People who have lost a hand at the wrist, or keep a long forearm stump, need a hand that holds things all day without batteries. We want a body-powered forearm prosthesis: a shoulder harness works a natural-looking hand, which grips with three digits, through a cable. The grip must hold with the shoulder relaxed. The elbow stays free, with no strap above it except the harness. It is worn against skin, in sweat and rain.

Fitting clinics order each arm from a cast, fit it and service it with hand tools. They expect a middle-priced product and spare parts that fit.

The reference stump is 47 × 50 mm over the wrist bones, slimmer just above them, and 220 mm round at the muscle. Hands and hooks change on an M12 × 1.5 thread. The harness has 20 mm webbing.

Our workshop and its suppliers mill, turn, cut and bend sheet, weld, cast, forge, print plastics and metal, mould rubber and plastics, thermoform, heat-treat, plate, paint and sew.

| Need | Target |
|---|---|
| Volume | 200 a year |
| Mass without harness | at most 800 g |
| Stump end to fingertip | at most 160 mm |
| Opening at the tips | at least 65 mm |
| Pinch, shoulder relaxed | at least 15 N |
| Object held in the pinch | 1 kg |
| Cable pull in normal use | at most 90 N |
| 40 N prising the tips apart | gives at most 5 mm |
| Wrist | a quarter turn each way by the other hand; holds 1 N m |
| Pull along the arm | 222 N |
| Push on the hand's edge at the knuckles | 100 N |
| Hardest cable pull, at the end of its travel | 280 N |
| Elbow bend | at least 100° |

---

## What the shoulder and the stump ask for

The wearer supplies all the energy, so pull and travel are scarce. The grip has to hold with a slack cable, so something stored must close the hand. The stump reaches almost to the hand, which leaves little length for a wrist. The loads are 222 N along the arm, 100 N across the knuckles, 40 N prising the tips and 280 N from a hard shoulder pull.

| Choice | Taken | Alternative, and why it loses |
|---|---|---|
| Cable action | Spring closes, cable opens | Cable closes: 68 mm of opening for 26.5 mm of cable is 2.6:1, so 15 N of pinch needs a steady 39 N from the shoulder |
| Gripping digits that move | Thumb and two fingers, linked | Thumb alone: 65 mm of opening at a 65 mm radius needs a 60° swing, which strains the cover's web |
| Forearm | Outer shell, separate inner socket | One wall: a changed stump means replacing the wrist's carrier too |
| Holding on | Flap strapped behind the wrist bones | Cuff above the elbow: the brief rules it out |
| Wrist | Nested in the hand's cuff | Same stack wholly above the cuff: 12 mm longer, 157 of the 160 mm allowed |

## A socket that the wrist bones can pass

The bore only widens upward, so the bones slide home. Under the strap it is 49 × 54 mm. A 24 × 94 mm flap carries a pad standing about 5 mm into the bore, and a 32 mm strap closes it behind the bones. The brim is cut down to about 207 mm above the cuff at the elbow's crease, against about 256 mm at its highest.

Shell (2.2 mm) and socket (2.5 mm) are sintered in PA12. Each is different, so a mould would serve once, and printing gives screw lands, flap ledge and cable channel directly. Four M4 screws join them.

## A wrist inside the cuff

A brass ring, bonded and screwed into the shell, reaches down inside the cuff. The hub turns in an acetal bush between two acetal washers, and a nut draws it onto a 22 × 3 mm rubber ring. A fifth of squeeze gives an estimated 270 N. With friction of 0.2 at an 11.6 mm mean radius on two washers, that holds 270 × 0.2 × 0.0116 × 2 = 1.25 N m. The nut adjusts it, and the rubber follows wear.

To change a hand, a 2.5 mm key passes through the shell and a slot in the ring into the hub, and holds it while the stud is turned.

## From spring to fingertips

The closing spring is a flat spiral around the rotor's shaft, of 12 × 0.9 mm strip. It gives 1.15 N m shut and 1.5 N m open. Bending stress is 6 × 1150 / (12 × 0.9²) = 710 MPa shut and 926 MPa open, so it is 420 stainless, hardened after winding. A tension spring on a 10 mm arm would need about 32 mm of pre-stretch for the same small rise, besides its coils and hooks, in a palm with 52 mm between base block and finger pivot.

The rotor pulls its link at 1150 / 9.6 = 120 N. On the thumb's 24.8 mm tail arm this makes 2.97 N m. The thumb pad acts at 65 mm. The fingers act at 71 mm through arms of 15.8 and 10.8 mm, worth another 104 mm. Pinch is 2970 / 169 = 17.6 N before friction.

Fingers swing 31.8° and thumb 26.2°: 2 × 71 × sin 15.9° + 2 × 65 × sin 13.1° = 68 mm.

## Opening by cable, locking without it

The cable's first 2 mm rock a latch clear. The next 26.5 mm turn a lever through 40°, which winds the rotor back. Shut, the pull is (1150 / 8.5) × 11.6 / 39 = 40 N. Fully open, the cable's arm has shrunk to about 31 mm and the pull is (1500 / 11.3) × 12.7 / 31 = 54 N. The cover adds an estimated 25 N. That makes 79 N and leaves 11 N for the friction of cable and pivots, so the pull is to be measured with cover and cable in place. A lever that went on to 47° would open the tips by 77 mm, but the cable's arm would shrink to 22 mm and the pull with the cover would be 101 N, 11 N too much.

The lever stops against the rotor shaft. A 280 N pull presses it there with (280 − 54) × 31 / 24.6 = 285 N, which alone bends the shaft to about 80 MPa, low for stainless 303.

A spring alone would let 40 N open the hand. The latch's dog therefore drops into a toothed arc wherever the hand has closed. The spring takes part of the 40 N and the dog sees up to (40 − 18) × 111 / 26 = 94 N, a third open. One tooth is 2.5° of lever. At the tips that is about 4 mm when nearly shut. A third open, where a degree of lever turns the thumb 0.71° and the fingers 0.92°, it is 2.5 × (65 × 0.71 + 71 × 0.92) × π / 180 = 4.9 mm.

## A frame that stays narrow

Two like 4 mm plates, 33.5 mm apart, carry the fixed pivots. If one plate took the whole 100 N, 52 mm below the block, its stress would be 100 × 52.4 / (25 × 4² / 6) = 79 MPa, low for 6061-T6. Two dowels locate each plate and two screws clamp it. The thumb's blade is centred between the fingers, so its 17 mm pad meets both.

## What the main pieces are made of

| Pieces | Material | Process, and what it asks |
|---|---|---|
| Shell, socket, flap, finger cores, guards | PA12 | Powder printing; no tooling for one-off shapes or for 200 a year |
| Frame plates, fingers, thumb | 6061-T6, anodised | Cut from plate, holes reamed in jigs; thumb also milled |
| Links | Phosphor bronze | Cut flat, eyes reamed |
| Cable lever | Stainless 301, quarter hard | Cut flat, five holes in one jig |
| Pins, latch, ratchet | Stainless 420, hardened | Pins turned and ground; latch milled; ratchet cut |
| Rotor; wrist ring and hub | Brass C360 | Milled; turned |
| Rotor shaft, hand stud, wrist nut | Stainless 303 | Turned |
| Base plate | 6061-T6, anodised | Turned, then milled |
| Hand cover | Silicone | Moulded on a core; thin where knuckles bend |
| Pads | NBR | Moulded, pushed onto the digits |

Sweat that gets past the cover eats through zinc, so the cable lever is stainless and not plated S355. It also has to be strong: a 280 N pull with the digits jammed shut bends its neck to about 280 × 22 / 17 = 360 MPa. That is the yield point of S355, while quarter-hard 301 yields at about 515 MPa.

Bought: screws, inserts, dowels, spring pin, rivets, hook tape, clips, plain bushes, O-ring, ceramic eyelet, cable housing, rope and swaged balls.

## The cable's way down the arm

The 1.8 mm harness cable runs through a 60 mm housing held on two posts. A screwed coupler joins it to the hand's 1.6 mm cable, so the two part for service. That cable slides in a polyethylene liner, passes a bell-mouthed eyelet in the base plate and ends in a hardened nipple in the latch. Turning the wrist takes up some of this cable, so the harness is set with slack for it.

## Building and servicing it

The wrist is assembled and set first. The linkage goes between the plates with the spring slack. A screwdriver in the shaft's slit then winds it 185°, and a pin through rotor and shaft holds it. Guards, pads and cover follow. Then the wrist goes into the shell, the hand onto the wrist, and the socket into the shell. The cables are joined last.

## Check against the brief

| Target | Verdict |
|---|---|
| 800 g | Estimated at 700 g without the cover; to be weighed with it |
| 160 mm | Met: about 145 mm |
| 65 mm opening | Met: about 68 mm |
| 15 N pinch | 17.6 N before friction; to be tested in the cover |
| 1 kg held | Needs friction of 9.8 / (2 × 17.6) = 0.28; to be tested |
| 90 N pull | About 79 N with the cover, before the friction of cable and pivots, which must be worked out; to be tested |
| 5 mm when prised | Missed about a third open: up to 4.9 mm by tooth pitch, and 0.08 mm of play in the lever link's eyes adds 0.08 × 111 / 14.1 = 0.6 mm. The ratchet needs finer teeth; then to be tested |
| Wrist | No stop limits the turn; 1.25 N m is an estimate to be tested, also with relaxed rubber: a fifth less preload leaves just 1 N m |
| 222 N along the arm | Below the wrist's estimated 270 N preload; with the rubber relaxed to 216 N, the upper washer can sink 0.4 mm, onto the bush; the socket's inserts and the flap's hold to be tested |
| 100 N on the edge | Plate 79 MPa; its screws, the wrist and the nylon skirt to be tested |
| 280 N, hand open | Lever stop puts 80 MPa into the rotor shaft; the rest to be tested |
| Elbow 100° | To be tested at fitting |
| M12 × 1.5 thread, 20 mm webbing | Met: the hub has the thread, and the harness hanger's slot is 21 mm long |
| 200 a year | Processes chosen for it; moulds for cover and pads not costed |
| Middle price | Not costed; pieces, moulds and assembly must be, before release |
| Hand tools, spare parts | Hand and socket come off with a 2.5 mm key. New cables need swaging, and only the dowel holes have tolerances; the other fits must be set |
| Worn against skin | Not shown: the socket's paint needs a skin test, and the nickel-plated rivets facing the stump must become nickel-free |

These weak spots stay open:

- The outside cable takes up to 11 mm at a quarter turn. The harness is set just slack there, so the wearer has extra slack to draw in at mid position. An estimated pull above 118 N turns the wrist back. Turning past a quarter tightens the cable and can lift the latch. The wrist needs a stop, and the eyelet a place nearer the axis unless clinics, which must be asked, agree to the slack.

- The cover is the hand's only seal, so the metals inside have to resist sweat. Hardened 420 can pit in salt: the closing spring and pins need a fatigue test in salt water, or a more resistant steel.

design.py (build123d, millimetres) builds the pieces and their assembly, and ends with product, the parts list, where each made piece names the folder of its shop programs. Its other words: bodies: what moves as one, the first standing still; joins: how the copies of a body hold; joints: a tree, each at 0 in the pose drawn; holds_by: the pair that keeps a setting, or hand, or load; flexible: thin and springy; stops: copies that meet at the end of a range; loops: pins that close a linkage; followers: pushed along until they touch; springs: their two ends; cables: drawn only; order: each copy with the way it comes from, and how far; show: about six seconds of the product at work; stands: false if it is held, hung or bolted down; mounted: what a wall, door or bench holds; slack: loose by nature, but captive; pushed: stays until it is moved on; bends: pressed aside as the other moves; limbs: a latch, tab or flap that bends as part of its piece; carries: the load of its use; yearly: how many are made in a year; spec: the ratings, loads, sizes and flows of such a product; drives: what moves each axis; tools: tool points with their payload; tolerances: datums, sizes and fits that matter, by piece. Part 1 of 3:

FILE: design.py
"""Body-powered right forearm prosthesis: double socket, friction wrist, and a spring-closed hand that a harness cable opens."""

import math
from collections import defaultdict
from functools import cache

from build123d import *


# Heights are measured up from the rim of the hand's cuff; +x is the palm's side, -y the thumb's.
CUFF_HEIGHT = 134.5
EDGE = 0.3  # broken edges and lead-ins
PRESS = 0.03  # interference of metal press fits
RUN = 0.04  # play of running fits
SIDE_PLAY = 0.1
END_PLAY = 0.3  # where rolled plate is in the stack
DRILL_POINT = 0.3  # of the diameter

# ---- Shell and socket. Sections: height, x from, x to, half depth; one that is deeper than wide has straight flanks
SHELL_WALL = 2.2
SHELL_FOOT = [(1, -12, 12, 12), (1, -20, 20, 20), (1, -23, 23, 23), (4, -23.5, 23.5, 23.5)]
SHELL_SECTIONS = [(11, -25.5, 27, 26.5), (27, -28.5, 29.5, 31), (51, -30.5, 30, 33.5), (83, -33, 30.5, 34.5), (116, -35.5, 32, 37),
                  (155, -38, 34, 41), (180, -40, 36.5, 43), (200, -40.5, 38.5, 44), (220, -40.5, 41, 45.5), (260, -40.5, 43, 47)]
BRIM_FROM = 155  # above it the sections follow the trim line
BRIM = [235, 246, 251, 253, 254, 255, 257, 256, 243, 230, 217, 210, 207, 206, 211, 222]  # the socket's trim line, evenly round from +x
BRIM_STEP = 9  # the shell ends so far below it
SOCKET_WALL, SOCKET_GAP, BRIM_WALL = 2.5, 0.3, 3  # all but the brim's
SEAT_X, SEAT_R, SEAT_FLANK = -0.5, 27, 5  # the oval that the strap lies on: two half rounds and two flanks
# The bore only widens upward, so the wrist bones slide home: 49 x 54 (164 round) under the strap, 220 round at the muscle
SOCKET_SECTIONS = [(7.5, -5, 5, 5), (8, -11, 11, 11), (14, -17.5, 17.5, 18.5), (25, -24.5, 24.5, 26.5), (35, -26.3, 26.3, 28.8), (45, -27, 26.5, 29.5),
                   *((h, SEAT_X - SEAT_R, SEAT_X + SEAT_R, SEAT_R + SEAT_FLANK / 2) for h in (54, 60, 76, 93, 103)), (122, -33, 29.5, 34.5)]
SOCKET_SWELL, SWELL_LENGTH = [(14, 2.4), (26, 0)], 2  # distance, more wall: smooth swells under the inserts and the posts, twice as long as wide
WINDOW = [(-25, 128.5), (-21, 15), (-13, 0), (13, 0), (18.5, 13), (18.5, 128.5)]  # x, height
WINDOW_CORNER_R, WINDOW_FOOT_R = 13, 30
FLAP_X = -2.5
FLAP_W = 24
FLAP_FOOT = 27
FLAP_TOP = 121
FLAP_CORNER_R, FLAP_GAP = 3, 0.5
FLAP_LEDGE, FLAP_LIP, LEDGE_EDGE_R = 2, 1.2, 0.8  # width of the ledge, depth of the lip on it, and its edge toward the skin
# A pad on the flap stands 5 into the bore. It meets the stump before the lip meets its ledge, so the strap closes it behind the wrist bones
FLAP_PAD, FLAP_PAD_HEIGHTS = 7.5, (60, 76, 93)
SOCKET_SCREWS = [(245, 189), (320, 187), (57, 224), (135, 205)]  # angle round the arm, height
# Socket screws clamp flat lands of shell and socket together. Each insert sits in a blind hole, whose floor has a vent
SOCKET_THREAD = 4
SOCKET_SCREW_L = 5
SOCKET_INSERT_D, SOCKET_INSERT_L = 5.6, 3
INSERT_ROOM, INSERT_VENT_D = 0.6, 2
SPOT_FACE = 0.4
INSERT_DEPTH = SPOT_FACE + SOCKET_SCREW_L - SOCKET_INSERT_L
SCREW_LAND_D = 9

# ---- Strap: loop webbing, round the socket, out through a slot and down on a patch of hook tape
STRAP_W = 32
STRAP_T = 1
STRAP_HEIGHT = 60
STRAP_R = SEAT_R + STRAP_T / 2
# Behind the arm, by the angle round it: where the strap starts, leaves the socket and leaves the patch
STRAP_START, STRAP_LEAVES, PATCH_END = 88, 114, 12
STRAP_BEND_R = 12
STRAP_FLAT = 1.25
STRAP_TIP = 10
SEAM_PITCH, SEAM_W, SEAM_DEPTH = 9.5, 0.6, 0.25  # three stitched seams; the outer two also sew the flap to the strap
SEAM_ANGLE, SEAM_SPAN = 200, 140
STITCH_HOLE, STITCH_PITCH = 2, 14  # in the flap
STRAP_SLOT_ANGLE = 91
STRAP_SLOT_W = 18
STRAP_SLOT_L = 38
LAND_R, LAND_T = 32, 2
PATCH_L, PATCH_T = 30, 1
# Tubular rivets to DIN 7340
RIVET_D = 3
RIVET_HOLE = 3.1
RIVET_HEAD = 4.5
RIVET_WALL = 0.5
RIVET_GRIP = 2.7
RIVET_ANGLE = 75
RIVET_PITCH = 16

# ---- Friction wrist, which turns all round
SMALL_THREAD, SMALL_PITCH, SMALL_CLEAR = 3, 0.5, 3.4
RING_D = 41
RING_TOP = 5.6
RING_T = 3.2
RING_BOSS_D = 33
RING_BOTTOM = -5.8
RING_RECESS_D = 29
# The ring's boss is bonded and screwed into a closed skirt of the shell, inside the cuff
BOND_GAP, COLLAR_D, COLLAR_HEIGHTS = 0.1, 46, (1.5, 6.5)
SKIRT_D, SKIRT_HEIGHTS = 40, (-7.5, -4)
RING_SCREW_ANGLES, RING_SCREW_HEIGHT, RING_SCREW_L = range(-30, 270, 60), -3.3, 8
SUNK_HEAD_D = 6.72  # ISO 10642
HUB_D = 18
HUB_PITCH = 1
HUB_END = -12
HUB_FLANGE_D = 28
HUB_FLANGE_T = 3
# To change a hand or hook, the socket screws' 2.5 key goes in through the back of the shell, along a slot of the ring and into one of the
# hub's. It holds the hub while the stud is done up to 5 N m, which takes three times the wrist's friction to undo
KEY_SLOT_W, KEY_SLOT_DEPTH, KEY_SLOT_FROM, KEY_SLOTS = 3, 2, 10, 4
KEY_ANGLE, KEY_HOLE = 45, 3.4
HUB_MOUTH = 12.6
BUSH_D = 21
BUSH_PRESS = 0.08
BUSH_PLAY = 0.16
THRUST_D, THRUST_T = 28, 1
# The nut draws the hub's flange down on a rubber ring. A fifth of squeeze gives 270 N, and 1.3 N m of friction on the two washers
RUBBER_BORE, RUBBER_CORD, RUBBER_SQUEEZE = 22, 3, 0.6
RUBBER_TRAVEL = 0.4  # under a heavy pull the upper washer sinks so far, and lands on the bush
NUT_D, NUT_T = 27, 5
SPANNER_HOLE, NUT_HOLE_DEPTH, NUT_HOLE_ANGLES = 2.5, 2.5, (90, 180, 270)  # with the hand off, they lie open under the skirt
NUT_SCREW_L, NUT_SCREW_TIP = 4, (1.4, 0.7)  # done up to 0.18 N m, its brass tip holds the nut against the lower washer's drag
WASHER_SEAT = RING_TOP - HUB_FLANGE_T - THRUST_T
RING_FLOOR = WASHER_SEAT - RUBBER_CORD + RUBBER_SQUEEZE
BUSH_FOOT = RING_BOTTOM + SIDE_PLAY
NUT_FOOT = RING_BOTTOM - THRUST_T - NUT_T

# ---- Hand base and frame
# M12 x 1.5, the standard hand stud; it is knurled into the base plate, and draws this against the hub's end. Screws take thread lock
STUD_D = 12
STUD_PITCH = 1.5
STUD_L = 20
STUD_HEAD_D = 15
STUD_HEAD_T = 2
STUD_SEAT_D, STUD_SEAT_L, STUD_PRESS = 13, 4.2, 0.08
STUD_NECK_D, STUD_NECK_L, STUD_NECK_CORNER = 9.8, 3.5, 0.6  # the thread ends in an undercut, 3 inside the hub
PLATE_D, PLATE_T = 49, 2.5
PLATE_TOP = -9.25
PLATE_RECESS_D = 28
BLOCK_W, BLOCK_FOOT, BLOCK_CORNER_R = 32, -18.6, 3  # the milled block under the plate, which spaces the frame
# A ceramic eyelet, bell-mouthed at both ends
GUIDE_X = -20.3
GUIDE_D, GUIDE_L = 5, 5
GUIDE_BORE, GUIDE_FLARE_R = 2.3, 5
GUIDE_FLANGE_D, GUIDE_FLANGE_T = 6.5, 1.5
FRAME_T = 4
FRAME_W, FRAME_CORNER_R = 25, 2
FRAME_FRONT, FRAME_BACK = -20.5, 21  # y of the two plates' outer faces
FRAME_SCREW_X, FRAME_DOWEL_X, FRAME_SCREW_HEIGHT = 5.5, 10, -15.2
FRAME_SCREW_L, FRAME_TAP_L, FRAME_DRILL_L = 10, 7, 8.5
FRAME_DOWEL_D, FRAME_DOWEL_L, DOWEL_FIT = 2, 8, 0.02
DOWEL_POSITION = 0.04  # the zone in which the jigs' bushes hold the dowel holes
WALL_BOSS_R = 5.5
SIGHT_HOLE = (-2, -52)
SIGHT_HOLE_D = 10
PLATE_FOOT = PLATE_TOP - PLATE_T
STUD_SHOULDER = BLOCK_FOOT + STUD_HEAD_T
BLOCK_FRONT, BLOCK_BACK = FRAME_FRONT + FRAME_T, FRAME_BACK - FRAME_T

# ---- Linkage: the cable lifts a lever, which turns the rotor back against its spring; the rotor swings the thumb,
# and the thumb's tail the fingers. Pivots and pins as x, height
FINGER_PIVOT = Vector(-13, -71)
THUMB_PIVOT = Vector(19, -51)
ROTOR_PIVOT = Vector(3, -32)
DRIVE_PIN = Vector(-1, -67)
TAIL_PIN = Vector(3, -50)
TAIL_END = Vector(-6, -47)
CRANK_PIN = Vector(-7, -24)
RETURN_PIN = Vector(-4, -41)
LEVER_PIN = Vector(10, -40)
LATCH_PIVOT = Vector(-12.5, -57)
# Ranges: the covered tips open by about 68. Further on, the cable's arm on the lever would shrink fast and the pull pass 90 N
FINGER_SWING = 31.9
THUMB_SWING = 26.2
ROTOR_SWING = 55.9
LEVER_SWING = 40
LATCH_SWING = 16
LATCH_STROKE, CABLE_STROKE = 2, 28.5
# The linkage can close about 6.5 further at the tips than they let it, so the spring's force stays on them as pads and eyes wear
LEVER_OVER, ROTOR_OVER, THUMB_OVER, FINGER_OVER = 4.5, 5.7, 2.2, 3.3
# Hardened and ground pins; they run greased in the bronze links
PIN_D = 5
PIN_SEAT_D = 4
PIN_SEAT_L = 4
# The drive pin's tail carries the ring and little fingers. It is only just thinner than the seat, and leaves it by a slender cone
DRIVE_SEAT_D = 6
DRIVE_JOURNAL_D = 6.5
DRIVE_TAIL_D, DRIVE_CONE_L = 5.8, 1.5
DRIVE_EYE_R = 5
PIN_HEAD_D = 7
PIN_HEAD_T = 0.9
FINGER_PIN_HEAD_D = 9
# E-clips to DIN 6799
CLIP_GROOVE_D = 3.2
CLIP_D = 7
CLIP_T = 0.6
CLIP_LAND = 1.2
# Flanged plain bushes of the digits and of the rotor's shaft
LINER_D = 7
LINER_L = 5
LINER_FLANGE_D = 11
LINER_FLANGE_T = 1
SHAFT_LINER_D, SHAFT_LINER_L, SHAFT_LINER_FLANGE_D = 8, 4, 12
DIGIT_T = 6
TAIL_T = 4
LINK_T = 2
ROTOR_T = 5
LEVER_T = 3
ROCKER_T = 2
EYE_R = 4
BOSS_R = 6.5
LINK_WAIST = 5
LINK_HOLLOW_R = 5
# The layers across the hand: y of each piece's front face
THUMB_Y = BLOCK_FRONT + SIDE_PLAY + LINER_FLANGE_T
LINK_Y = THUMB_Y + TAIL_T + SIDE_PLAY
ROTOR_Y = LINK_Y + LINK_T + SIDE_PLAY
LEVER_LINK_Y = ROTOR_Y + ROTOR_T + SIDE_PLAY
LEVER_Y = LEVER_LINK_Y + LINK_T + SIDE_PLAY
ROCKER_Y = LEVER_Y + LEVER_T + SIDE_PLAY
INDEX_Y = FRAME_FRONT - SIDE_PLAY - LINER_FLANGE_T - DIGIT_T
MIDDLE_Y = LEVER_Y - SIDE_PLAY - LINER_FLANGE_T - DIGIT_T  # its bush's flange bears on the ratchet, and keeps the knuckle clear of the passing lever
INSIDE_BACK = BLOCK_BACK - END_PLAY
# The thumb is milled from thick plate: its blade stands forward, midway between the two fingers, and its hub stands back and takes a bush at each end
THUMB_T, THUMB_HUB_D = 12, 12
PINCH_Y = (INDEX_Y + MIDDLE_Y + DIGIT_T) / 2
BLADE_T = 2 * (THUMB_Y + TAIL_T - PINCH_Y)
BLADE_Y = PINCH_Y - BLADE_T / 2

# Digits, rotor and lever. Outlines run anticlockwise round circles (x, height, radius), and a negative radius is a hollow
TONGUE_W = 5
TONGUE_L = 12
PAD_D = 10
PAD_L = 19
PAD_NOSE = 10
PAD_STRETCH = 0.4
THUMB_PAD_W = 17  # wide enough to bear on both fingers
FINGER_PAD, FINGER_PAD_ANGLE = Vector(22.5, -120), -19  # middle of the pad's mouth, and its direction
THUMB_PAD, THUMB_PAD_ANGLE = Vector(43, -99), -79
BLADE_FROM, BLADE_ANGLE = 11, -70  # from the pivot to the step that clears the front plate
# The rotor's shaft carries the spring in a slit. It is wound up by a screwdriver in that slit, in the finished frame, and then pinned to the rotor
SHAFT_D, SHAFT_JOURNAL_D, SHAFT_FIT = 7, 6, 0.02
ARBOR_D, ARBOR_SLIT, ARBOR_CORNER_R = 9, 1, 1.5
ROTOR_HUB_D = 10
ROTOR_PIN_D, ROTOR_PIN_WALL, ROTOR_PIN_SLOT, ROTOR_PIN_Y = 2, 0.4, 0.24, -12.5
ROTOR_STEP_AT, ROTOR_STEP = -8, 1.7  # below the hub, a step clears the head of the thumb's link pin, also with all the end play of thumb and rotor
LEVER_HUB_D = 9.5
LEVER_SEAT_D, LEVER_NOSE_D = 8, 7.8
LEVER_END_R, LEVER_STOP_R = 4, 3
LEVER_STOP_ANGLE, LEVER_HEEL_ANGLE = 252, 72  # from the rotor's shaft and from the finger pin to where the lever stops on them
SPACER_D = 8
SPACER_FLANGE_D, SPACER_FLANGE_T = 11, 1
LEVER_NOTCH = (4.2, -52.8, -4.2)  # room for the rotor's return pin when the hand is open
LEVER_RELIEF = (-2.4, -64.7, -3.5)  # and for the drive pin when it is shut
LEVER_BELLY = (8, -60, 5)
# The lock. A dog on the rocker stands in a toothed arc, so that the hand cannot be prised open wherever it has closed. The teeth's faces
# are square to the line through the dog's pivot, and the cable's arm is nearly as long as the dog: it lifts the dog under load, then the lever.
# Places are about the rocker's pivot
DOG_ANGLE, DOG_L, DOG_W, DOG_ROOT, DOG_CORNER_R, DOG_GAP = 136, 8, 2.5, 4.4, 0.2, 0.1
DOG_H, DOG_BOSS_R = 3, 2.3
NIPPLE_AT, NIPPLE_BOSS_R = Vector(-6.3, -4.5), 3.4
LATCH_STOP_R, LATCH_STOP_ANGLE, LATCH_SPARE = 6, -5, 4  # the stop slot has so many degrees to spare where the dog rests on the teeth
LATCH_DOWEL_D, LATCH_DOWEL_L = 2.5, 5
LATCH_SLOT_W, LATCH_SLOT_RIM = 2.8, 1.5
# The spring's loop closes round the rim of a thin ear, 1 x 0.8, which stands 1.3 off the lever
ROCKER_HOOK, ROCKER_HOOK_D, ROCKER_HOOK_R = Vector(10.5, 1), 1.5, 1.75
ROCKER_EAR_T, ROCKER_EAR_FROM = 0.8, 9
ROCKER_HOLLOW = (4.6, 8.2, -4)  # room for the rotor's shaft when the hand is open
LEVER_POST = Vector(24.8, 11.5)
RATCHET_T, RATCHET_R, RATCHET_EYE_R, RATCHET_HOLE = 2, 44, 5.5, 5.2  # its back stands beyond the rocker's sweep, and backs the guards' seam
TOOTH_PITCH, TEETH = 2.5, range(-2, 21)  # degrees of the lever
RATCHET_TAB_X, RATCHET_TAB_W, RATCHET_TAB_L, RATCHET_SEAT_D, RATCHET_SEAT_L = -12.5, 3.2, 3, 4, 3.5  # its upper end is lodged in the base plate
# The cable's nipple is a hardened pin too: it stands out to one side of the rocker, and turns greased in its reamed eye at every stroke
NIPPLE_D = 4
NIPPLE_L = 6
NIPPLE_HEAD_D = 5.5
NIPPLE_HEAD_T = 0.8
NIPPLE_CABLE = 3.7
POST_D = 3
POST_SEAT_D = 2
POST_SEAT_L = 2.8
POST_PRESS = 0.02
POST_L = 3.1
POST_NECK_D = 1.8
POST_NECK_AT = 1.7
POST_NECK_W = 1
LATCH_SPRING_D = 3
LATCH_SPRING_WIRE = 0.45
LATCH_SPRING_COILS = 24
LATCH_SPRING_FREE = (LATCH_SPRING_COILS + 1) * LATCH_SPRING_WIRE  # over its coils; each loop adds 2
LATCH_SPRING_TENSION = 1.5  # N, wound in; stretched from post to rocker it pulls 3.9 to 5.7 N
# The closing spring: a greased flat spiral of stainless strip, wound soft, then hardened and tempered as a whole. Wound on by its preload in
# degrees it gives 1.15 to 1.5 N m, at 710 to 930 MPa. Its tang goes right across the shaft; its outer leg passes over a pillar and hooks round
# the spacer on the thumb pin, so all coils bend alike
SPIRAL_W = 12
SPIRAL_T = 0.9
SPIRAL_TANG = 6.8
SPIRAL_GAP = 0.15
SPIRAL_HALF_TURNS = 14
SPIRAL_HOOK = 180
SPIRAL_PLAY = 0.1
SPIRAL_PRELOAD = 185
PILLAR_D, PILLAR_L, PILLAR_SEAT_D, PILLAR_NOSE = 6, 12, 5, 1
PILLAR_ALONG = 14
SPIRAL_SEAT_L = SPIRAL_W + 2 * SIDE_PLAY
SPIRAL_Y = INSIDE_BACK - SPIRAL_W - SIDE_PLAY
# Nylon cores fill the ring and little fingers. Each turns on the finger pin and is pressed on the drive pin
CORE_T, CORE_EDGE_R = 7, 2
CORE_HUB_R, CORE_BOSS_R, CORE_EYE_R = 3.75, 4.2, 5.5
CORE_PRESS = 0.08
DRIVE_PIN_END = 31.5
RING_CORE = [(20, -91, 30), (27.5, -122.5, 3), (25, -88, -25)]  # back, tip and inner side
LITTLE_CORE = [(20, -87, 27), (11.5, -109.5, 3), (23, -84, -22)]
LITTLE_CORE_Y, LITTLE_HUB_L = 26, 7.5
# Two guards, one on each plate of the frame, close round the linkage as a hard shell under the cover; ribs seat them on the plates' edges.
# Their lower edges run from the back of the hand to the palm, as x and height; the front one leaves the thumb free
GUARD_TOP = -24
GUARD_EDGE = [(-40, -66), (-23, -66), (-19, -59.5)]
FRONT_GUARD_EDGE, BACK_GUARD_EDGE = [(20, -59.5), (28, -47), (45, -47)], [(14, -59.5), (20, -65.5), (45, -50)]
GUARD_SEAM_Y, GUARD_SEAM_ANGLE, GUARD_SEAM_GAP = 1.3, 5, 0.4
GUARD_RIB = [(-40, GUARD_TOP), (-40, -59), (-12, -59), (-12, -46), (40, -46), (40, GUARD_TOP)]
GUARD_WALL = 1.5
GUARD_GAP, GUARD_TUCK = 0.2, 1.5  # toward the knuckles they draw in, so that the cover stretches over no edge
GUARD_SCREWS = [(-9.5, -43), (7.5, -50)]
GUARD_THREAD, GUARD_CLEAR = 2, 2.4
GUARD_SCREW_L = 5
GUARD_POST_D = 7
GUARD_WELL_D = 4.4
GUARD_FLOOR = 1.5

# ---- Hand cover. A section is: back x, height; front x, height; y from, y to
# A bead holds the cover behind the base plate
COVER_WALLS = [(-105, 2.8), (-85, 1.3), (-35, 1.3), (-16, 2)]  # height, wall: thin where knuckles and web stretch
WEB_RISE = 3.5
COVER_BEAD = 1.2
CUFF = [(-27, 0, 27, 0, -27, 27), (-27, -2, 27, -2, -27, 27), (-26, -6, 26, -6, -26, 26), (-26, -11, 26, -11, -26, 26), (-26.5, -16, 26.5, -16, -26.5, 26.5),
        (-27, -26, 26.5, -25, -28.5, 29, 2.3), (-28, -42, 29.5, -37, -32, 33, 2.7)]
PALM_EDGE = [(-20, -30, -61), (-26, -22, -61), (-28, -12, -61), (-28.5, -2, -61), (-28.5, 7, -61), (-27, 16, -61), (-24, 25, -60), (-19, 34, -59),
             (-7, 39, -58), (8, 37, -57), (23, 34, -57), (32, 27, -57), (33, 16, -57), (32.5, 9, -56), (34, 4, -52), (37, -3, -49),
             (38, -11, -48), (37, -20, -48), (31, -28, -50), (19, -33, -53), (6, -35, -56), (-7, -35, -59)]  # x, y, height
INDEX = [(-24, -78, 8, -71, -34, -15.5), (-18, -89, 7, -83, -33, -15.5), (-11, -104, 12, -95, -33, -15.5), (-3, -119, 17, -107, -33, -15.5),
         (12, -128, 26, -113, -32.5, -15.5), (27, -133, 35, -113, -32.5, -15.5), (39, -135, 42, -120, -32, -16), (45, -134, 45, -124, -30, -18)]
MIDDLE = [(-29, -80, 8, -72, -14, 3.5), (-23, -90, 7, -84, -14, 3.5), (-14, -107, 11, -96, -14, 3.5), (-4, -121, 16, -108, -14, 3.5),
          (12, -128, 25, -113, -14, 3.5), (27, -133, 35, -113, -14, 3.5), (39, -135, 42, -120, -13, 2.5), (45, -134, 45, -124, -11, 0.5)]
RING = [(-27, -78, 8, -72, 5, 21), (-21, -89, 5, -83, 5, 21.5), (-12, -105, 8, -95, 5, 21.5), (-2, -118, 14, -105, 5, 21),
        (12, -125, 21, -110, 5, 21), (25, -130, 30, -115, 5, 20), (34, -130, 36, -120, 7, 18)]
LITTLE = [(-23, -75, 8, -70, 22.5, 37), (-16, -86, 4, -81, 23, 38), (-10, -99, 6, -90, 23, 38), (-2, -109, 11, -98, 22.5, 37),
          (9, -117, 16, -105, 22.5, 36), (17, -120, 21, -111, 24, 34)]
THUMB = [(18, -73, 43, -60, -30, 2), *((*row[:4], PINCH_Y - row[4] / 2, PINCH_Y + row[4] / 2, row[5]) for row in (  # with width and fullness
    (29, -79, 50, -74, 26, 2), (32, -93, 53, -91, 25, 2.2), (32.5, -103, 53, -103, 24, 2.8), (35, -112, 53, -112, 24, 3), (43, -121, 53, -120, 22, 3), (47, -125, 53, -124, 14, 2)))]
NAIL_X, NAIL_ROOT, NAIL_W, NAIL_CORNER_R, NAIL_CROWN_R, NAIL_LEAN = 52.7, -112, 11, 4, 14, 2  # the thumb's nail
PINCH_TILT = 50  # the cover's own x runs along the line where the pads meet
# Where the cover bends, in its own axes
PINCH_LINE = -44.9
FINGER_ROOT = 42
THUMB_ROOT = 67

# ---- Control cables: nylon-coated stainless rope, whose four ends are stripped and take swaged balls
HAND_CABLE_D = 1.6
HARNESS_CABLE_D = 1.8
CABLE_PLAY = 0.1
# The hand cable slides in a polyethylene liner 2.3 x 1.8, which lies still on the shell at any turn of the wrist. The liner is tight in the
# eyelet and flared under it, and ends so far below the coupler
CABLE_LINER_D, CABLE_LINER_SHORT = 2.3, 4
HOUSING_D = 3.5
HOUSING_BORE = 2.1
HOUSING_L = 60
HOUSING_LEAN = 6
RETAINER_AT, HOUSING_BELOW = (-45, -6, 187), 31  # on the cable, at the sleeve's lower end
RETAINER_T = 1.2
RETAINER_L = 10
RETAINER_CURL = 295
RETAINER_EYE_R = 4
RETAINER_EYES = (-6.5, 6)  # two screws along the housing keep it from turning
RETAINER_HOLE = 3.2
RETAINER_SCREW_L = 5
STANDOFF_D = 6
STANDOFF_L = 5.5
STANDOFF_FLANGE_D = 8.5
STANDOFF_FLANGE_T = 0.6
STANDOFF_BOSS_D, STANDOFF_BOSS_L = 11, 2.6  # inside the shell, under the upper post
CHANNEL_X, CHANNEL_W, CHANNEL_TOP = -35.2, 12, 199.5  # the socket passes the posts by a flat channel
COUPLER_HEIGHT, COUPLER_LEAN = 101, -3  # it hangs under the housing's mouth
COUPLER_D = 6
COUPLER_L = 14.5
PLUG_HEAD_D = 5.5
PLUG_HEAD_L = 2.5
# Inside the coupler
COUPLER_THREAD = 4
COUPLER_PITCH = 0.7
COUPLER_MOUTH_D = 4.5
COUPLER_ROOM = 13
PLUG_THREAD_L = 5.5
PLUG_RUN_OUT = 1.2
CABLE_END_D = 3.2
CABLE_END_L = math.sqrt(CABLE_END_D**2 - HARNESS_CABLE_D**2)
# The hanger takes the harness's 20 mm webbing
HANGER_AT = Vector(-14, 49, 205)
HANGER_T = 2
HANGER_SLOT = (4, 21)
HANGER_RIM = 3.5
HANGER_L = 28
HANGER_NOSE_R = 5
HANGER_HOLE = 4.2

LOW = (Align.CENTER, Align.CENTER, Align.MIN)
HIGH = (Align.CENTER, Align.CENTER, Align.MAX)


# ---- Sketching aids

def toward(angle, length=1):
    return Vector(length, 0).rotate(Axis.Z, angle)


def bearing(v):
    return math.degrees(math.atan2(v.Y, v.X))


def circle(at, radius):
    return (at.X, at.Y, radius)


def graded(table, height):
    """A size that runs straight between rows of height and size, and stays level beyond them."""
    height = min(max(height, table[0][0]), table[-1][0])
    (low, a), (high, b) = next(pair for pair in zip(table, table[1:]) if pair[1][0] >= height)
    return a + (b - a) * (height - low) / (high - low)


def heading(a, b):
    """Direction of the line that leaves circle a and meets circle b."""
    step = Vector(b[0] - a[0], b[1] - a[1])
    return bearing(step) + math.degrees(math.asin((a[2] - b[2]) / step.length))


def outline(circles, origin=Vector()):
    """The face that a taut band round the circles encloses."""
    ways = [heading(a, b) for a, b in zip(circles, circles[1:] + circles[:1])]
    on = lambda c, way: Vector(c[0], c[1]) - origin + toward(way - 90, c[2])
    edges = []
    for k, c in enumerate(circles):
        if c[2]:
            edges.append(Edge.make_tangent_arc(on(c, ways[k - 1]), toward(ways[k - 1]), on(c, ways[k])))
        edges.append(Edge.make_line(on(c, ways[k]), on(circles[(k + 1) % len(circles)], ways[k])))
    return Face(Wire(edges))


def walk(at, way, moves, left=0):
    """Edges of a path of lengths and bends (angle, radius), or of the path that runs so far to its left."""
    edges, at = [], at + toward(way + 90, left)
    for move in moves:
        if isinstance(move, tuple):
            angle, radius = move
            radius = math.copysign(radius, angle) - left
            centre = at + toward(way + 90, radius)
            edges.append(Edge.make_three_point_arc(*(centre + toward(way - 90 + angle * k / 2, radius) for k in range(3))))
            way += angle
        else:
            edges.append(Edge.make_line(at, at + toward(way, move)))
        at = edges[-1] @ 1
    return edges


def strip(at, way, moves, thickness):
    """The edge-on face of a strip whose middle follows the path."""
    a, b = (walk(at, way, moves, side * thickness / 2) for side in (1, -1))
    return Face(Wire([*a, Edge.make_line(a[-1] @ 1, b[-1] @ 1), *b[::-1], Edge.make_line(b[0] @ 0, a[0] @ 0)]))


def chamfered(corners):
    """A lathe profile of corners (diameter, z) and (diameter, z, chamfer), as points (radius, z)."""
    at, points = [Vector(c[0] / 2, c[1]) for c in corners], []
    for k, c in enumerate(corners):
        points += [at[k] + (at[j % len(at)] - at[k]).normalized() * c[2] for j in (k - 1, k + 1)] if len(c) > 2 else [at[k]]
    return [(p.X, p.Y) for p in points]


def turned(corners):
    with BuildPart() as piece:
        with BuildSketch(Plane.XZ):
            Polygon(*chamfered(corners), align=None)
        revolve(axis=Axis.Z)
    return piece.part


def sleeve(outside, bore, length, edge=EDGE):
    return [(bore, 0, edge), (outside, 0, edge), (outside, length, edge), (bore, length, edge)]


def blind_hole(diameter, depth):
    """What a drill takes, along z from the face, with its point."""
    return turned([(0, 0), (diameter, 0), (diameter, depth), (0, depth + DRILL_POINT * diameter)])


def drill(diameter, *points):
    """Holes through the piece that is being built."""
    with Locations(*points):
        Hole(diameter / 2)


# ---- Sculpted skins: sections joined to a net of four-sided cells, each of which carries one smooth patch

class Net:
    def __init__(self):
        self.points, self.cells = [], []

    def loop(self, points):
        self.points += map(Vector, points)
        return list(range(len(self.points) - len(points), len(self.points)))

    def span(self, a, b):
        self.cells += [(a[k], b[k], b[k + 1], a[k + 1]) for k in range(len(a) - 1)]

    def join(self, *loops):
        for a, b in zip(loops, loops[1:]):
            self.span(a + a[:1], b + b[:1])

    def tube(self, sections):
        loops = [self.loop(s) for s in sections]
        self.join(*loops)
        return loops

    def cap(self, loop):
        half = len(loop) // 2
        self.span(loop[:half], loop[:half - 1:-1])

    def inset(self, depth):
        """The net's points, moved inward by one depth, or each by its own."""
        depths = depth if isinstance(depth, list) else [depth] * len(self.points)
        normals = [Vector() for _ in self.points]
        for cell in self.cells:
            for k, v in enumerate(cell):
                ahead, behind = (self.points[cell[j]] - self.points[v] for j in (k - 3, k - 1))
                normals[v] += ahead.normalized().cross(behind.normalized())
        return [p + n.normalized() * d for p, n, d in zip(self.points, normals, depths)]

    def wall(self, outer, inner):
        return self.between(self.inset(outer), self.inset(inner))

    def between(self, skin, lining):
        """The solid between two sets of the net's points, with rounded rims where the net is open."""
        count = len(self.points)
        sides = [(cell[k - 1], cell[k]) for cell in self.cells for k in range(4)]
        rims = [(b, a, a + count, b + count) for a, b in sorted(set(sides) - {s[::-1] for s in sides})]
        inside = [tuple(v + count for v in cell[::-1]) for cell in self.cells]
        return smoothed(skin + lining, self.cells + inside + rims)

    def core(self, depth):
        return smoothed(self.inset(depth), self.cells)


def smoothed(points, cells):
    """The solid inside the Catmull-Clark skin of a closed net, as bicubic patches."""
    around, ahead, behind = defaultdict(list), {}, {}
    for cell in cells:
        for k, v in enumerate(cell):
            around[v].append((cell[k - 3], cell[k - 2], cell[k - 1]))
    for v, corners in around.items():
        for a, across, b in corners:
            ahead[v, a] = behind[v, b] = (points[v] * len(corners) + (points[a] + points[b]) * 2 + points[across]) / (len(corners) + 5)
    corner = {v: sum((ahead[v, c[0]] for c in corners), Vector()) / len(corners) for v, corners in around.items()}
    side = {key: (ahead[key] + behind[key]) / 2 for key in ahead}
    return Solid(Shell([Face.make_bezier_surface([
        [corner[a], side[a, d], side[d, a], corner[d]], [side[a, b], ahead[a, b], ahead[d, a], side[d, c]],
        [side[b, a], ahead[b, c], ahead[c, d], side[c, d]], [corner[b], side[b, c], side[c, b], corner[c]]]) for a, b, c, d in cells]))


def swell(count):
    """How far a loop of so many net points stands outside its skin."""
    return 3 / (2 + math.cos(math.tau / count))


def hand_section(row, count, first):
    x0, z0, x1, z1, y0, y1, full = (*row, 2)[:7]
    points = []
    for way in (toward(first - k * 360 / count) for k in range(count)):
        way *= swell(count) * (abs(way.X) ** full + abs(way.Y) ** full) ** (-1 / full)
        u, v = (1 + way.X) / 2, (1 + way.Y) / 2
        points.append((x0 + (x1 - x0) * u, y0 + (y1 - y0) * v, z0 + (z1 - z0) * u))
    return points


def arm_point(row, angle, scale=1):
    height, x0, x1, depth = row
    way, flank = toward(angle, scale), max(depth - (x1 - x0) / 2, 0) * bool(angle % 180)
    return Vector((x0 + x1) / 2 + (x1 - x0) / 2 * way.X, (depth - flank) * way.Y + math.copysign(flank, way.Y), height)


def shell_row(height, inset=0):
    a, b = next(pair for pair in zip(SHELL_SECTIONS, SHELL_SECTIONS[1:]) if pair[1][0] >= height)
    _, x0, x1, depth = (p + (q - p) * (height - a[0]) / (b[0] - a[0]) for p, q in zip(a, b))
    return (height, x0 + inset, x1 - inset, depth - inset)


def arm_net(rows, inset, drop, closed):
    """A forearm's skin: level sections, then sections that climb to the trim line, less the drop."""
    count, net = len(BRIM), Net()
    level = [[row] * count for row in rows + [shell_row(BRIM_FROM, inset)]]
    climbing = [[shell_row(BRIM_FROM + (top - drop - BRIM_FROM) * share, inset) for top in BRIM] for share in (0.35, 0.7, 0.95, 1)]
    loops = net.tube([arm_point(row, k * 360 / count, swell(count)) for k, row in enumerate(section)] for section in level + climbing)
    if closed:
        net.cap(loops[0][::-1])
    return net


def on_shell(angle, height):
    """A place on the shell's outside, with z pointing out."""
    row = shell_row(height)
    return Plane(arm_point(row, angle), z_dir=(arm_point(row, angle + 1) - arm_point(row, angle - 1)).cross(Vector(0, 0, 1))).location


def cover_depths(net, more=0):
    return [graded(COVER_WALLS, p.Z) + more for p in net.points]


def hand_net():
    """The palm branches into the thumb and the knuckles, and these into four fingers; with the points of the lining, and the palm's loops."""
    net = Net()
    palm = net.tube([*(hand_section(row, len(PALM_EDGE), 237) for row in CUFF), PALM_EDGE])
    fingers = [net.tube(hand_section(row, 6, 210) for row in rows[1:]) for rows in (INDEX, MIDDLE, RING, LITTLE)]
    thumb = net.tube(hand_section(row, 8, 247.5) for row in THUMB)
    round_all = lambda i, m, r, l: [*i[:2], *m[:2], *r[:2], *l[:5], *r[3:5], *m[3:5], *i[3:]]
    knuckles = net.loop(round_all(*(hand_section(rows[0], 6, 210) for rows in (INDEX, MIDDLE, RING, LITTLE))))
    roots = [loops[0] for loops in fingers]
    net.join(knuckles, round_all(*roots))
    webs = [([b[0], b[5], b[4]], a[1:4]) for a, b in zip(roots, roots[1:])]
    for web in webs:
        net.span(*web)
    net.span(knuckles[16:12:-1], thumb[0][:4])  # the thumb's web
    palm.append([*knuckles[:14], *thumb[0][3:], thumb[0][0], *knuckles[16:]])
    net.join(*palm[-2:])
    for loops in fingers:
        net.cap(loops[-1][1:] + loops[-1][:1])
    net.cap(thumb[-1])
    lining, bead = net.inset(cover_depths(net)), net.inset(cover_depths(net, COVER_BEAD))
    for v in palm[2]:
        lining[v] = bead[v]
    for a, b in webs:
        for side, v in ((1, a[1]), (-1, b[1])):
            lining[v] = net.points[v] + Vector(0, side * graded(COVER_WALLS, net.points[v].Z), WEB_RISE)
        for v in a[::2] + b[::2]:
            lining[v] += Vector(0, 0, WEB_RISE / 4)
    return net, lining, palm


# ---- Places

SCREW_PLACES = [on_shell(*where) for where in SOCKET_SCREWS]
STRAP_PLACE = Pos(SEAT_X, SEAT_FLANK / 2, STRAP_HEIGHT)  # the middle of the rear half round
RIVET_SPOTS = [Plane(toward(RIVET_ANGLE, SEAT_R + STRAP_T) + (0, 0, (STRAP_W + side * RIVET_PITCH) / 2), z_dir=toward(RIVET_ANGLE)).location for side in (-1, 1)]
RIVET_PLACES = [STRAP_PLACE * at for at in RIVET_SPOTS]
CABLE_LINE = Location(RETAINER_AT, (0, HOUSING_LEAN, 0))  # z runs up the housing
RETAINER_PLACE = CABLE_LINE * Rot(0, -90, 0) * Pos(0, 0, -HOUSING_D / 2 - RETAINER_T)
RETAINER_EYE_Y = -RETAINER_AT[1]
STANDOFF_PLACES = [RETAINER_PLACE * Pos(x, RETAINER_EYE_Y, -STANDOFF_L) for x in RETAINER_EYES]
HOUSING_MOUTH = (CABLE_LINE * Pos(0, 0, -HOUSING_BELOW)).position
COUPLER_PLACE = Location((HOUSING_MOUTH.X, HOUSING_MOUTH.Y, COUPLER_HEIGHT), (0, COUPLER_LEAN, 0))


def radial(angle, radius, height):
    """A place so far from the arm's axis, with z pointing out."""
    return Plane(toward(angle, radius) + Vector(0, 0, height), z_dir=toward(angle)).location


RING_SCREW_PLACES = [radial(angle, SKIRT_D / 2 - EDGE, RING_SCREW_HEIGHT) for angle in RING_SCREW_ANGLES]
NUT_SCREW_PLACE = radial(0, HUB_D / 2, NUT_FOOT + NUT_T / 2)


def flat(at, front, thickness, turn=0):
    """For a flat piece drawn in x and height, whose front face lies at that y."""
    return Pos(at.X, front + thickness, at.Y) * Rot(90, 0, 0) * Rot(0, 0, turn)


def pin(at, y, way=1):
    """For a round piece whose axis runs across the hand from that y, toward the back (1) or the front (-1)."""
    return Pos(at.X, y, at.Y) * Rot(-90 * way, 0, 0)


def pad(at, angle, front, thickness=DIGIT_T):
    return Plane((at.X, front + thickness / 2, at.Y), x_dir=(0, 1, 0), z_dir=toward(angle).rotate(Axis.X, 90)).location


# ---- Forearm

TAIL_R = LAND_R + PATCH_T + STRAP_T / 2
STRAP_RUN = math.sqrt((TAIL_R - STRAP_BEND_R) ** 2 + STRAP_FLAT**2 - (STRAP_R - STRAP_BEND_R) ** 2)
STRAP_BEND = bearing(Vector(STRAP_R - STRAP_BEND_R, STRAP_RUN)) + bearing(Vector(TAIL_R - STRAP_BEND_R, STRAP_FLAT))
STRAP_PATH = [(-STRAP_START, STRAP_R), SEAT_FLANK, (-180, STRAP_R), SEAT_FLANK, (STRAP_LEAVES - 180, STRAP_R), STRAP_RUN, (-STRAP_BEND, STRAP_BEND_R), STRAP_FLAT,
              (PATCH_END + STRAP_BEND - STRAP_LEAVES, TAIL_R), STRAP_TIP]


def patch_face(inside, thickness):
    """A layer under the strap's tail, seen along the arm."""
    radius = inside + thickness / 2
    return strip(toward(PATCH_END, radius), PATCH_END + 90, [(math.degrees(PATCH_L / LAND_R), radius)], thickness)


def flap_prism(grow=0):
    """The flap's outline, so much larger, run out through the front of the arm."""
    with BuildPart() as prism:
        with BuildSketch(Plane.XZ):
            with Locations((FLAP_X, (FLAP_FOOT + FLAP_TOP) / 2)):
                RectangleRounded(FLAP_W + 2 * grow, FLAP_TOP - FLAP_FOOT + 2 * grow, FLAP_CORNER_R + grow)
        extrude(amount=2 * SEAT_R)
    return prism.part


def make_outer_shell():
    bore, head = RING_BOSS_D + 2 * BOND_GAP, SUNK_HEAD_D + 2 * SIDE_PLAY
    with BuildPart() as shell:
        add(arm_net(SHELL_FOOT + [row for row in SHELL_SECTIONS if row[0] < BRIM_FROM], 0, BRIM_STEP, False).wall(0, SHELL_WALL))
        add(turned([(bore, SKIRT_HEIGHTS[0]), (SKIRT_D, SKIRT_HEIGHTS[0], EDGE), (SKIRT_D, SKIRT_HEIGHTS[1]), *((COLLAR_D, h) for h in COLLAR_HEIGHTS), (bore, COLLAR_HEIGHTS[1])]))
        with Locations((0, 0, RING_TOP - RING_T)):
            Cylinder(RING_D / 2 + BOND_GAP, COLLAR_HEIGHTS[1], align=LOW, mode=Mode.SUBTRACT)
        Cylinder(bore / 2, 2 * COLLAR_HEIGHTS[1], mode=Mode.SUBTRACT)
        with BuildSketch(Plane.XZ) as window:
            Polygon(*WINDOW, align=None)
            fillet(window.vertices().group_by(Axis.Y)[-1], WINDOW_CORNER_R)
            fillet(window.vertices().sort_by(Axis.Y)[2:4], WINDOW_FOOT_R)
        extrude(amount=2 * SEAT_R, mode=Mode.SUBTRACT)
        countersink = turned([(0, -RING_SCREW_L), (SMALL_CLEAR, -RING_SCREW_L), (SMALL_CLEAR, (SMALL_CLEAR - SUNK_HEAD_D) / 2), (head, SIDE_PLAY), (head, SOCKET_WALL), (0, SOCKET_WALL)])
        with Locations(*RING_SCREW_PLACES):
            add(countersink, mode=Mode.SUBTRACT)
        with Locations(radial(KEY_ANGLE, 0, RING_TOP - KEY_SLOT_DEPTH + KEY_SLOT_W / 2)):
            Cylinder(KEY_HOLE / 2, RING_D, align=LOW, mode=Mode.SUBTRACT)
        extrude(STRAP_PLACE * patch_face(LAND_R - LAND_T, LAND_T), STRAP_W, dir=(0, 0, 1))
        with BuildSketch(Plane(STRAP_PLACE.position + (0, 0, STRAP_W / 2), x_dir=(0, 0, 1), z_dir=toward(STRAP_SLOT_ANGLE))):
            RectangleRounded(STRAP_SLOT_L, STRAP_SLOT_W, FLAP_CORNER_R)
        extrude(amount=2 * SEAT_R, mode=Mode.SUBTRACT)
        with Locations(*(place * Pos(0, 0, -INSERT_DEPTH) for place in SCREW_PLACES)):
            Cylinder(SCREW_LAND_D / 2, SHELL_WALL / 2, align=LOW)
            Cylinder(SCREW_LAND_D / 2 + SOCKET_GAP, SHELL_WALL, align=HIGH, mode=Mode.SUBTRACT)
            Cylinder(SOCKET_THREAD / 2 + 0.25, 4 * SHELL_WALL, mode=Mode.SUBTRACT)
        with Locations(*(place * Pos(0, 0, -SPOT_FACE) for place in SCREW_PLACES)):
            Cylinder(SOCKET_THREAD, SHELL_WALL, align=LOW, mode=Mode.SUBTRACT)
        seats = [place * Pos(0, 0, STANDOFF_FLANGE_T) for place in STANDOFF_PLACES]
        with Locations(seats[1]):
            Cylinder(STANDOFF_BOSS_D / 2, STANDOFF_BOSS_L, align=LOW)
        with Locations(*seats):
            Cylinder(STANDOFF_D / 2 + BOND_GAP, 2 * STANDOFF_L, mode=Mode.SUBTRACT)
            Cylinder(STANDOFF_FLANGE_D / 2 + SOCKET_GAP, SHELL_WALL, align=HIGH, mode=Mode.SUBTRACT)
    return shell.part


def socket_net():
    return arm_net(SOCKET_SECTIONS, SHELL_WALL + SOCKET_GAP, 0, True)


def socket_walls(pad=0):
    """The wall at each point of the socket's net; a pad swells it at the front, under the strap."""
    points, walls = socket_net().points[:-len(BRIM)], []
    for k, at in enumerate(points):
        offsets = (at - place.position for place in (*SCREW_PLACES, RETAINER_PLACE))
        nearest = min(math.hypot(v.X, v.Y, v.Z / SWELL_LENGTH) for v in offsets)
        walls.append(SOCKET_WALL + graded(SOCKET_SWELL, nearest) + pad * (at.Z in FLAP_PAD_HEIGHTS and k % len(BRIM) == 3 * len(BRIM) // 4))
    return walls + [BRIM_WALL] * len(BRIM)


def socket_layer(outer, inner):
    return socket_net().wall(outer, inner)


def make_inner_socket():
    with BuildPart() as socket:
        add(socket_layer(0, socket_walls()))
        add(flap_prism(-FLAP_LEDGE + FLAP_GAP), mode=Mode.SUBTRACT)
        fillet(Wire.combine(socket.edges(Select.NEW)).sort_by(Axis.Y)[-1].edges(), LEDGE_EDGE_R)
        add(flap_prism(FLAP_GAP) & socket_layer(-FLAP_LIP, FLAP_LIP), mode=Mode.SUBTRACT)
        with Locations(*(place * Pos(0, 0, -INSERT_DEPTH) for place in SCREW_PLACES)):
            Cylinder(SCREW_LAND_D / 2, SOCKET_WALL, align=HIGH)
            Cylinder(SCREW_LAND_D / 2 + SOCKET_GAP, SHELL_WALL, align=LOW, mode=Mode.SUBTRACT)
            Cylinder(SOCKET_INSERT_D / 2, SOCKET_INSERT_L + INSERT_ROOM, align=HIGH, mode=Mode.SUBTRACT)
            Cylinder(INSERT_VENT_D / 2, 3 * SOCKET_WALL, align=HIGH, mode=Mode.SUBTRACT)
        with Locations((CHANNEL_X, 0, CHANNEL_TOP)):
            Box(SEAT_R, CHANNEL_W, CHANNEL_TOP, align=(Align.MAX, Align.CENTER, Align.MAX), mode=Mode.SUBTRACT)
        with Locations(*(place * Pos(0, 0, -RIVET_GRIP) for place in RIVET_PLACES)):
            Cylinder(RIVET_HOLE / 2, 2 * SOCKET_WALL, mode=Mode.SUBTRACT)
            Cylinder(RIVET_D, SOCKET_WALL, align=HIGH, mode=Mode.SUBTRACT)
    return socket.part


def make_entry_flap():
    with BuildPart() as flap:
        add(flap_prism() & socket_layer(0, FLAP_LIP))
        add(flap_prism(-FLAP_LEDGE) & socket_layer(FLAP_LIP / 2, socket_walls(FLAP_PAD)))
        with BuildSketch(Plane.XZ):
            with Locations((FLAP_X, STRAP_HEIGHT + STRAP_W / 2)):
                with GridLocations(STITCH_PITCH, 2 * SEAM_PITCH, 2, 2):
                    Circle(STITCH_HOLE / 2)
        extrude(amount=2 * SEAT_R, mode=Mode.SUBTRACT)
    return flap.part


SEAM_HEIGHTS = [STRAP_W / 2 + k * SEAM_PITCH for k in (-1, 0, 1)]


def make_strap():
    face = STRAP_R + STRAP_T / 2
    seam = strip(toward(SEAM_ANGLE, face), SEAM_ANGLE + 90, [(SEAM_SPAN, face)], 2 * SEAM_DEPTH)
    with BuildPart() as strap:
        extrude(strip(toward(STRAP_START, STRAP_R), STRAP_START - 90, STRAP_PATH, STRAP_T), STRAP_W, dir=(0, 0, 1))
        for height in SEAM_HEIGHTS:
            extrude(Pos(0, -SEAT_FLANK, height) * seam, SEAM_W / 2, both=True, mode=Mode.SUBTRACT)
        with Locations(*RIVET_SPOTS):
            Cylinder(RIVET_HOLE / 2, 3 * STRAP_T, mode=Mode.SUBTRACT)
    return strap.part


def make_hook_patch():
    with BuildPart() as patch:
        extrude(patch_face(LAND_R, PATCH_T), STRAP_W, dir=(0, 0, 1))
    return patch.part


def make_strap_rivet():
    bore, end = RIVET_D - 2 * RIVET_WALL, -RIVET_GRIP - RIVET_WALL
    return turned([(bore, RIVET_WALL, EDGE), (RIVET_HEAD, RIVET_WALL, EDGE), (RIVET_HEAD, 0), (RIVET_D, 0),
                   (RIVET_D, -RIVET_GRIP), (RIVET_HEAD, -RIVET_GRIP), (RIVET_HEAD, end, EDGE), (bore, end, EDGE)])


# ---- Wrist

RING_PROFILE = [(BUSH_D, RING_BOTTOM, EDGE), (RING_BOSS_D, RING_BOTTOM, EDGE), (RING_BOSS_D, RING_TOP - RING_T), (RING_D, RING_TOP - RING_T, EDGE),
                (RING_D, RING_TOP, 2 * EDGE), (RING_RECESS_D, RING_TOP, EDGE), (RING_RECESS_D, RING_FLOOR), (BUSH_D, RING_FLOOR, EDGE)]
HUB_PROFILE = [(STUD_D, HUB_END, (HUB_MOUTH - STUD_D) / 2), (HUB_D, HUB_END, 2 * EDGE), (HUB_D, RING_TOP - HUB_FLANGE_T), (HUB_FLANGE_D, RING_TOP - HUB_FLANGE_T, EDGE),
               (HUB_FLANGE_D, RING_TOP, EDGE), (STUD_D, RING_TOP)]
BUSH_PROFILE = sleeve(BUSH_D + BUSH_PRESS, HUB_D + BUSH_PLAY, WASHER_SEAT - RUBBER_TRAVEL - BUSH_FOOT)
THRUST_PROFILE = [(HUB_D + EDGE, 0), (THRUST_D, 0), (THRUST_D, THRUST_T), (HUB_D + EDGE, THRUST_T)]
NUT_PROFILE = [(HUB_D, 0), (NUT_D, 0, EDGE), (NUT_D, NUT_T, EDGE), (HUB_D, NUT_T)]


def key_slots(count):
    """The slots for the key, run out over the ring's edge."""
    with BuildPart() as slots:
        with BuildSketch(Plane.XY.offset(RING_TOP)):
            with PolarLocations(KEY_SLOT_FROM + RING_D / 4, count, KEY_ANGLE):
                SlotCenterToCenter(RING_D / 2, KEY_SLOT_W)
        extrude(amount=-KEY_SLOT_DEPTH)
    return slots.part


def make_wrist_ring():
    with BuildPart() as ring:
        add(turned(RING_PROFILE))
        add(key_slots(1), mode=Mode.SUBTRACT)
        with Locations(*RING_SCREW_PLACES):
            Cylinder(SMALL_THREAD / 2, SKIRT_D / 4, align=HIGH, mode=Mode.SUBTRACT)
    return ring.part

def make_wrist_hub():
    with BuildPart() as hub:
        add(turned(HUB_PROFILE))
        add(key_slots(KEY_SLOTS), mode=Mode.SUBTRACT)
    return hub.part


def make_wrist_bush():
    return turned(BUSH_PROFILE)


def make_thrust_washer():
    return turned(THRUST_PROFILE)


def make_wrist_nut():
    spanner_hole = blind_hole(SPANNER_HOLE, NUT_HOLE_DEPTH)
    with BuildPart() as nut:
        add(turned(NUT_PROFILE))
        with Locations(radial(0, 0, NUT_T / 2)):
            Cylinder(SMALL_THREAD / 2, NUT_D, align=LOW, mode=Mode.SUBTRACT)
        with Locations(*(radial(angle, NUT_D / 2, NUT_T / 2) * Rot(180, 0, 0) for angle in NUT_HOLE_ANGLES)):
            add(spanner_hole, mode=Mode.SUBTRACT)
    return nut.part


# ---- The closing spring's path

TANG_R = ARBOR_CORNER_R + ARBOR_SLIT / 2
ARBOR_CORNER = Vector(TANG_R, math.sqrt(ARBOR_D**2 / 4 - TANG_R**2) - ARBOR_CORNER_R)  # the centre of the slit's rounded edge
SPIRAL_OFF = SPIRAL_T / 2 + SPIRAL_PLAY  # from what the strip lies on to its middle
SPIRAL_START = Vector(0, ARBOR_CORNER.Y - SPIRAL_TANG)


def spiral_path():
    """Out of the shaft's slit, round in half turns, and across to the hook."""
    first, *radii, outer = (ARBOR_CORNER.length + TANG_R + k * (SPIRAL_T + SPIRAL_GAP) / 2 for k in range(SPIRAL_HALF_TURNS + 1))
    last, hook, joint = (0, 0, -outer), circle(THUMB_PIVOT - ROTOR_PIVOT, -SPACER_D / 2 - SPIRAL_OFF), bearing(ARBOR_CORNER)
    leg = math.sqrt(math.dist(last[:2], hook[:2]) ** 2 - (last[2] - hook[2]) ** 2)
    return [SPIRAL_TANG, (joint - 180, TANG_R), (-90 - joint, first), *((-180, r) for r in radii), (heading(last, hook), outer), leg, (-SPIRAL_HOOK, -hook[2])]


PILLAR_LINE = walk(SPIRAL_START, 90, spiral_path())[-2]
PILLAR_AT = ROTOR_PIVOT + PILLAR_LINE @ 0 + Vector(PILLAR_ALONG, -PILLAR_D / 2 - SPIRAL_OFF).rotate(Axis.Z, bearing(PILLAR_LINE % 0))


# ---- Hand base and frame

STUD_THREAD_FROM = STUD_SEAT_L + STUD_NECK_L
STUD_PROFILE = [(0, -STUD_HEAD_T), (STUD_HEAD_D, -STUD_HEAD_T, EDGE), (STUD_HEAD_D, 0), (STUD_SEAT_D + STUD_PRESS, 0), (STUD_SEAT_D + STUD_PRESS, STUD_SEAT_L, EDGE),
                (STUD_NECK_D, STUD_SEAT_L, STUD_NECK_CORNER), (STUD_NECK_D, STUD_THREAD_FROM, STUD_NECK_CORNER), (STUD_D, STUD_THREAD_FROM), (STUD_D, STUD_L, 1), (0, STUD_L)]
PLATE_PROFILE = [(STUD_SEAT_D, STUD_SHOULDER, EDGE), (STUD_HEAD_D + END_PLAY, STUD_SHOULDER), (STUD_HEAD_D + END_PLAY, BLOCK_FOOT, EDGE), (PLATE_D, BLOCK_FOOT),
                 (PLATE_D, PLATE_TOP, 2 * EDGE), (PLATE_RECESS_D, PLATE_TOP, EDGE), (PLATE_RECESS_D, HUB_END), (STUD_SEAT_D, HUB_END, EDGE)]
NIPPLE_Y = ROCKER_Y + NIPPLE_CABLE
GUIDE_AT, RATCHET_SEAT = Vector(GUIDE_X, NIPPLE_Y), Vector(RATCHET_TAB_X, LEVER_Y + RATCHET_T / 2)
FRAME_SCREWS, FRAME_DOWELS = ([Vector(side * x, FRAME_SCREW_HEIGHT) for side in (-1, 1)] for x in (FRAME_SCREW_X, FRAME_DOWEL_X))
BLOCK_FACES = ((BLOCK_FRONT, 1), (BLOCK_BACK, -1))  # y, and the way into the block
DOWEL_SEAT_L = FRAME_DOWEL_L - FRAME_T + END_PLAY
FRAME_CORNERS = [(side * (FRAME_W / 2 - FRAME_CORNER_R), PLATE_FOOT - SIDE_PLAY - FRAME_CORNER_R, FRAME_CORNER_R) for side in (-1, 1)]
FRAME_OUTLINE = [FRAME_CORNERS[0], (-22.5, -24, -10), circle(FINGER_PIVOT, WALL_BOSS_R), (-2, -66, -4.5), circle(THUMB_PIVOT, WALL_BOSS_R),
                 circle(PILLAR_AT, WALL_BOSS_R), (22.5, -22, -10), FRAME_CORNERS[1]]
FRAME_SEATS = [(PIN_D, [FINGER_PIVOT, THUMB_PIVOT]), (SHAFT_LINER_D, [ROTOR_PIVOT]), (PILLAR_SEAT_D, [PILLAR_AT]), (FRAME_DOWEL_D + RUN, FRAME_DOWELS)]


def make_hand_stud():
    return turned(STUD_PROFILE)


def block_face():
    with BuildSketch() as block:
        with Locations((0, (BLOCK_FRONT + BLOCK_BACK) / 2)):
            RectangleRounded(BLOCK_W, BLOCK_BACK - BLOCK_FRONT, BLOCK_CORNER_R)
    return block.sketch


def make_base_plate():
    tab_seat, tap_hole = blind_hole(RATCHET_SEAT_D, RATCHET_SEAT_L), blind_hole(SMALL_THREAD - SMALL_PITCH, FRAME_DRILL_L)
    dowel_seat = blind_hole(FRAME_DOWEL_D - DOWEL_FIT, DOWEL_SEAT_L + 1)
    with BuildPart() as plate:
        add(turned(PLATE_PROFILE))
        with BuildSketch(Plane.XY.offset(BLOCK_FOOT)):
            Circle(PLATE_D)
            add(block_face(), mode=Mode.SUBTRACT)
        extrude(amount=PLATE_FOOT - BLOCK_FOOT, mode=Mode.SUBTRACT)
        drill(GUIDE_D + BOND_GAP, GUIDE_AT)
        with Locations(RATCHET_SEAT + Vector(0, 0, BLOCK_FOOT)):
            add(tab_seat, mode=Mode.SUBTRACT)
        with Locations(*(pin(at, *face) for face in BLOCK_FACES for at in FRAME_SCREWS)):
            Cylinder(SMALL_THREAD / 2, FRAME_TAP_L, align=LOW, mode=Mode.SUBTRACT)
            add(tap_hole, mode=Mode.SUBTRACT)
        with Locations(*(pin(at, *face) for face in BLOCK_FACES for at in FRAME_DOWELS)):
            add(dowel_seat, mode=Mode.SUBTRACT)
    return plate.part


def make_cable_guide():
    top, mouth = GUIDE_L - GUIDE_FLANGE_T, GUIDE_BORE / 2 + GUIDE_FLARE_R - math.sqrt(GUIDE_FLARE_R**2 - GUIDE_L**2 / 4)
    with BuildPart() as guide:
        with BuildSketch(Plane.XZ):
            with BuildLine():
                Polyline((mouth, -GUIDE_FLANGE_T), (GUIDE_FLANGE_D / 2, -GUIDE_FLANGE_T), (GUIDE_FLANGE_D / 2, 0), (GUIDE_D / 2, 0), (GUIDE_D / 2, top), (mouth, top))
                ThreePointArc((mouth, top), (GUIDE_BORE / 2, top - GUIDE_L / 2), (mouth, -GUIDE_FLANGE_T))
            make_face()
        revolve(axis=Axis.Z)
    return guide.part


def frame_blank():
    with BuildSketch() as blank:
        add(outline(FRAME_OUTLINE))
        with Locations(SIGHT_HOLE):
            Circle(SIGHT_HOLE_D / 2, mode=Mode.SUBTRACT)
    return blank.sketch


def make_frame_plate():
    with BuildPart() as plate:
        extrude(frame_blank(), FRAME_T)
        for diameter, points in [*FRAME_SEATS, (SMALL_CLEAR, FRAME_SCREWS), (GUARD_THREAD, GUARD_SCREWS)]:
            drill(diameter, *points)
    return plate.part
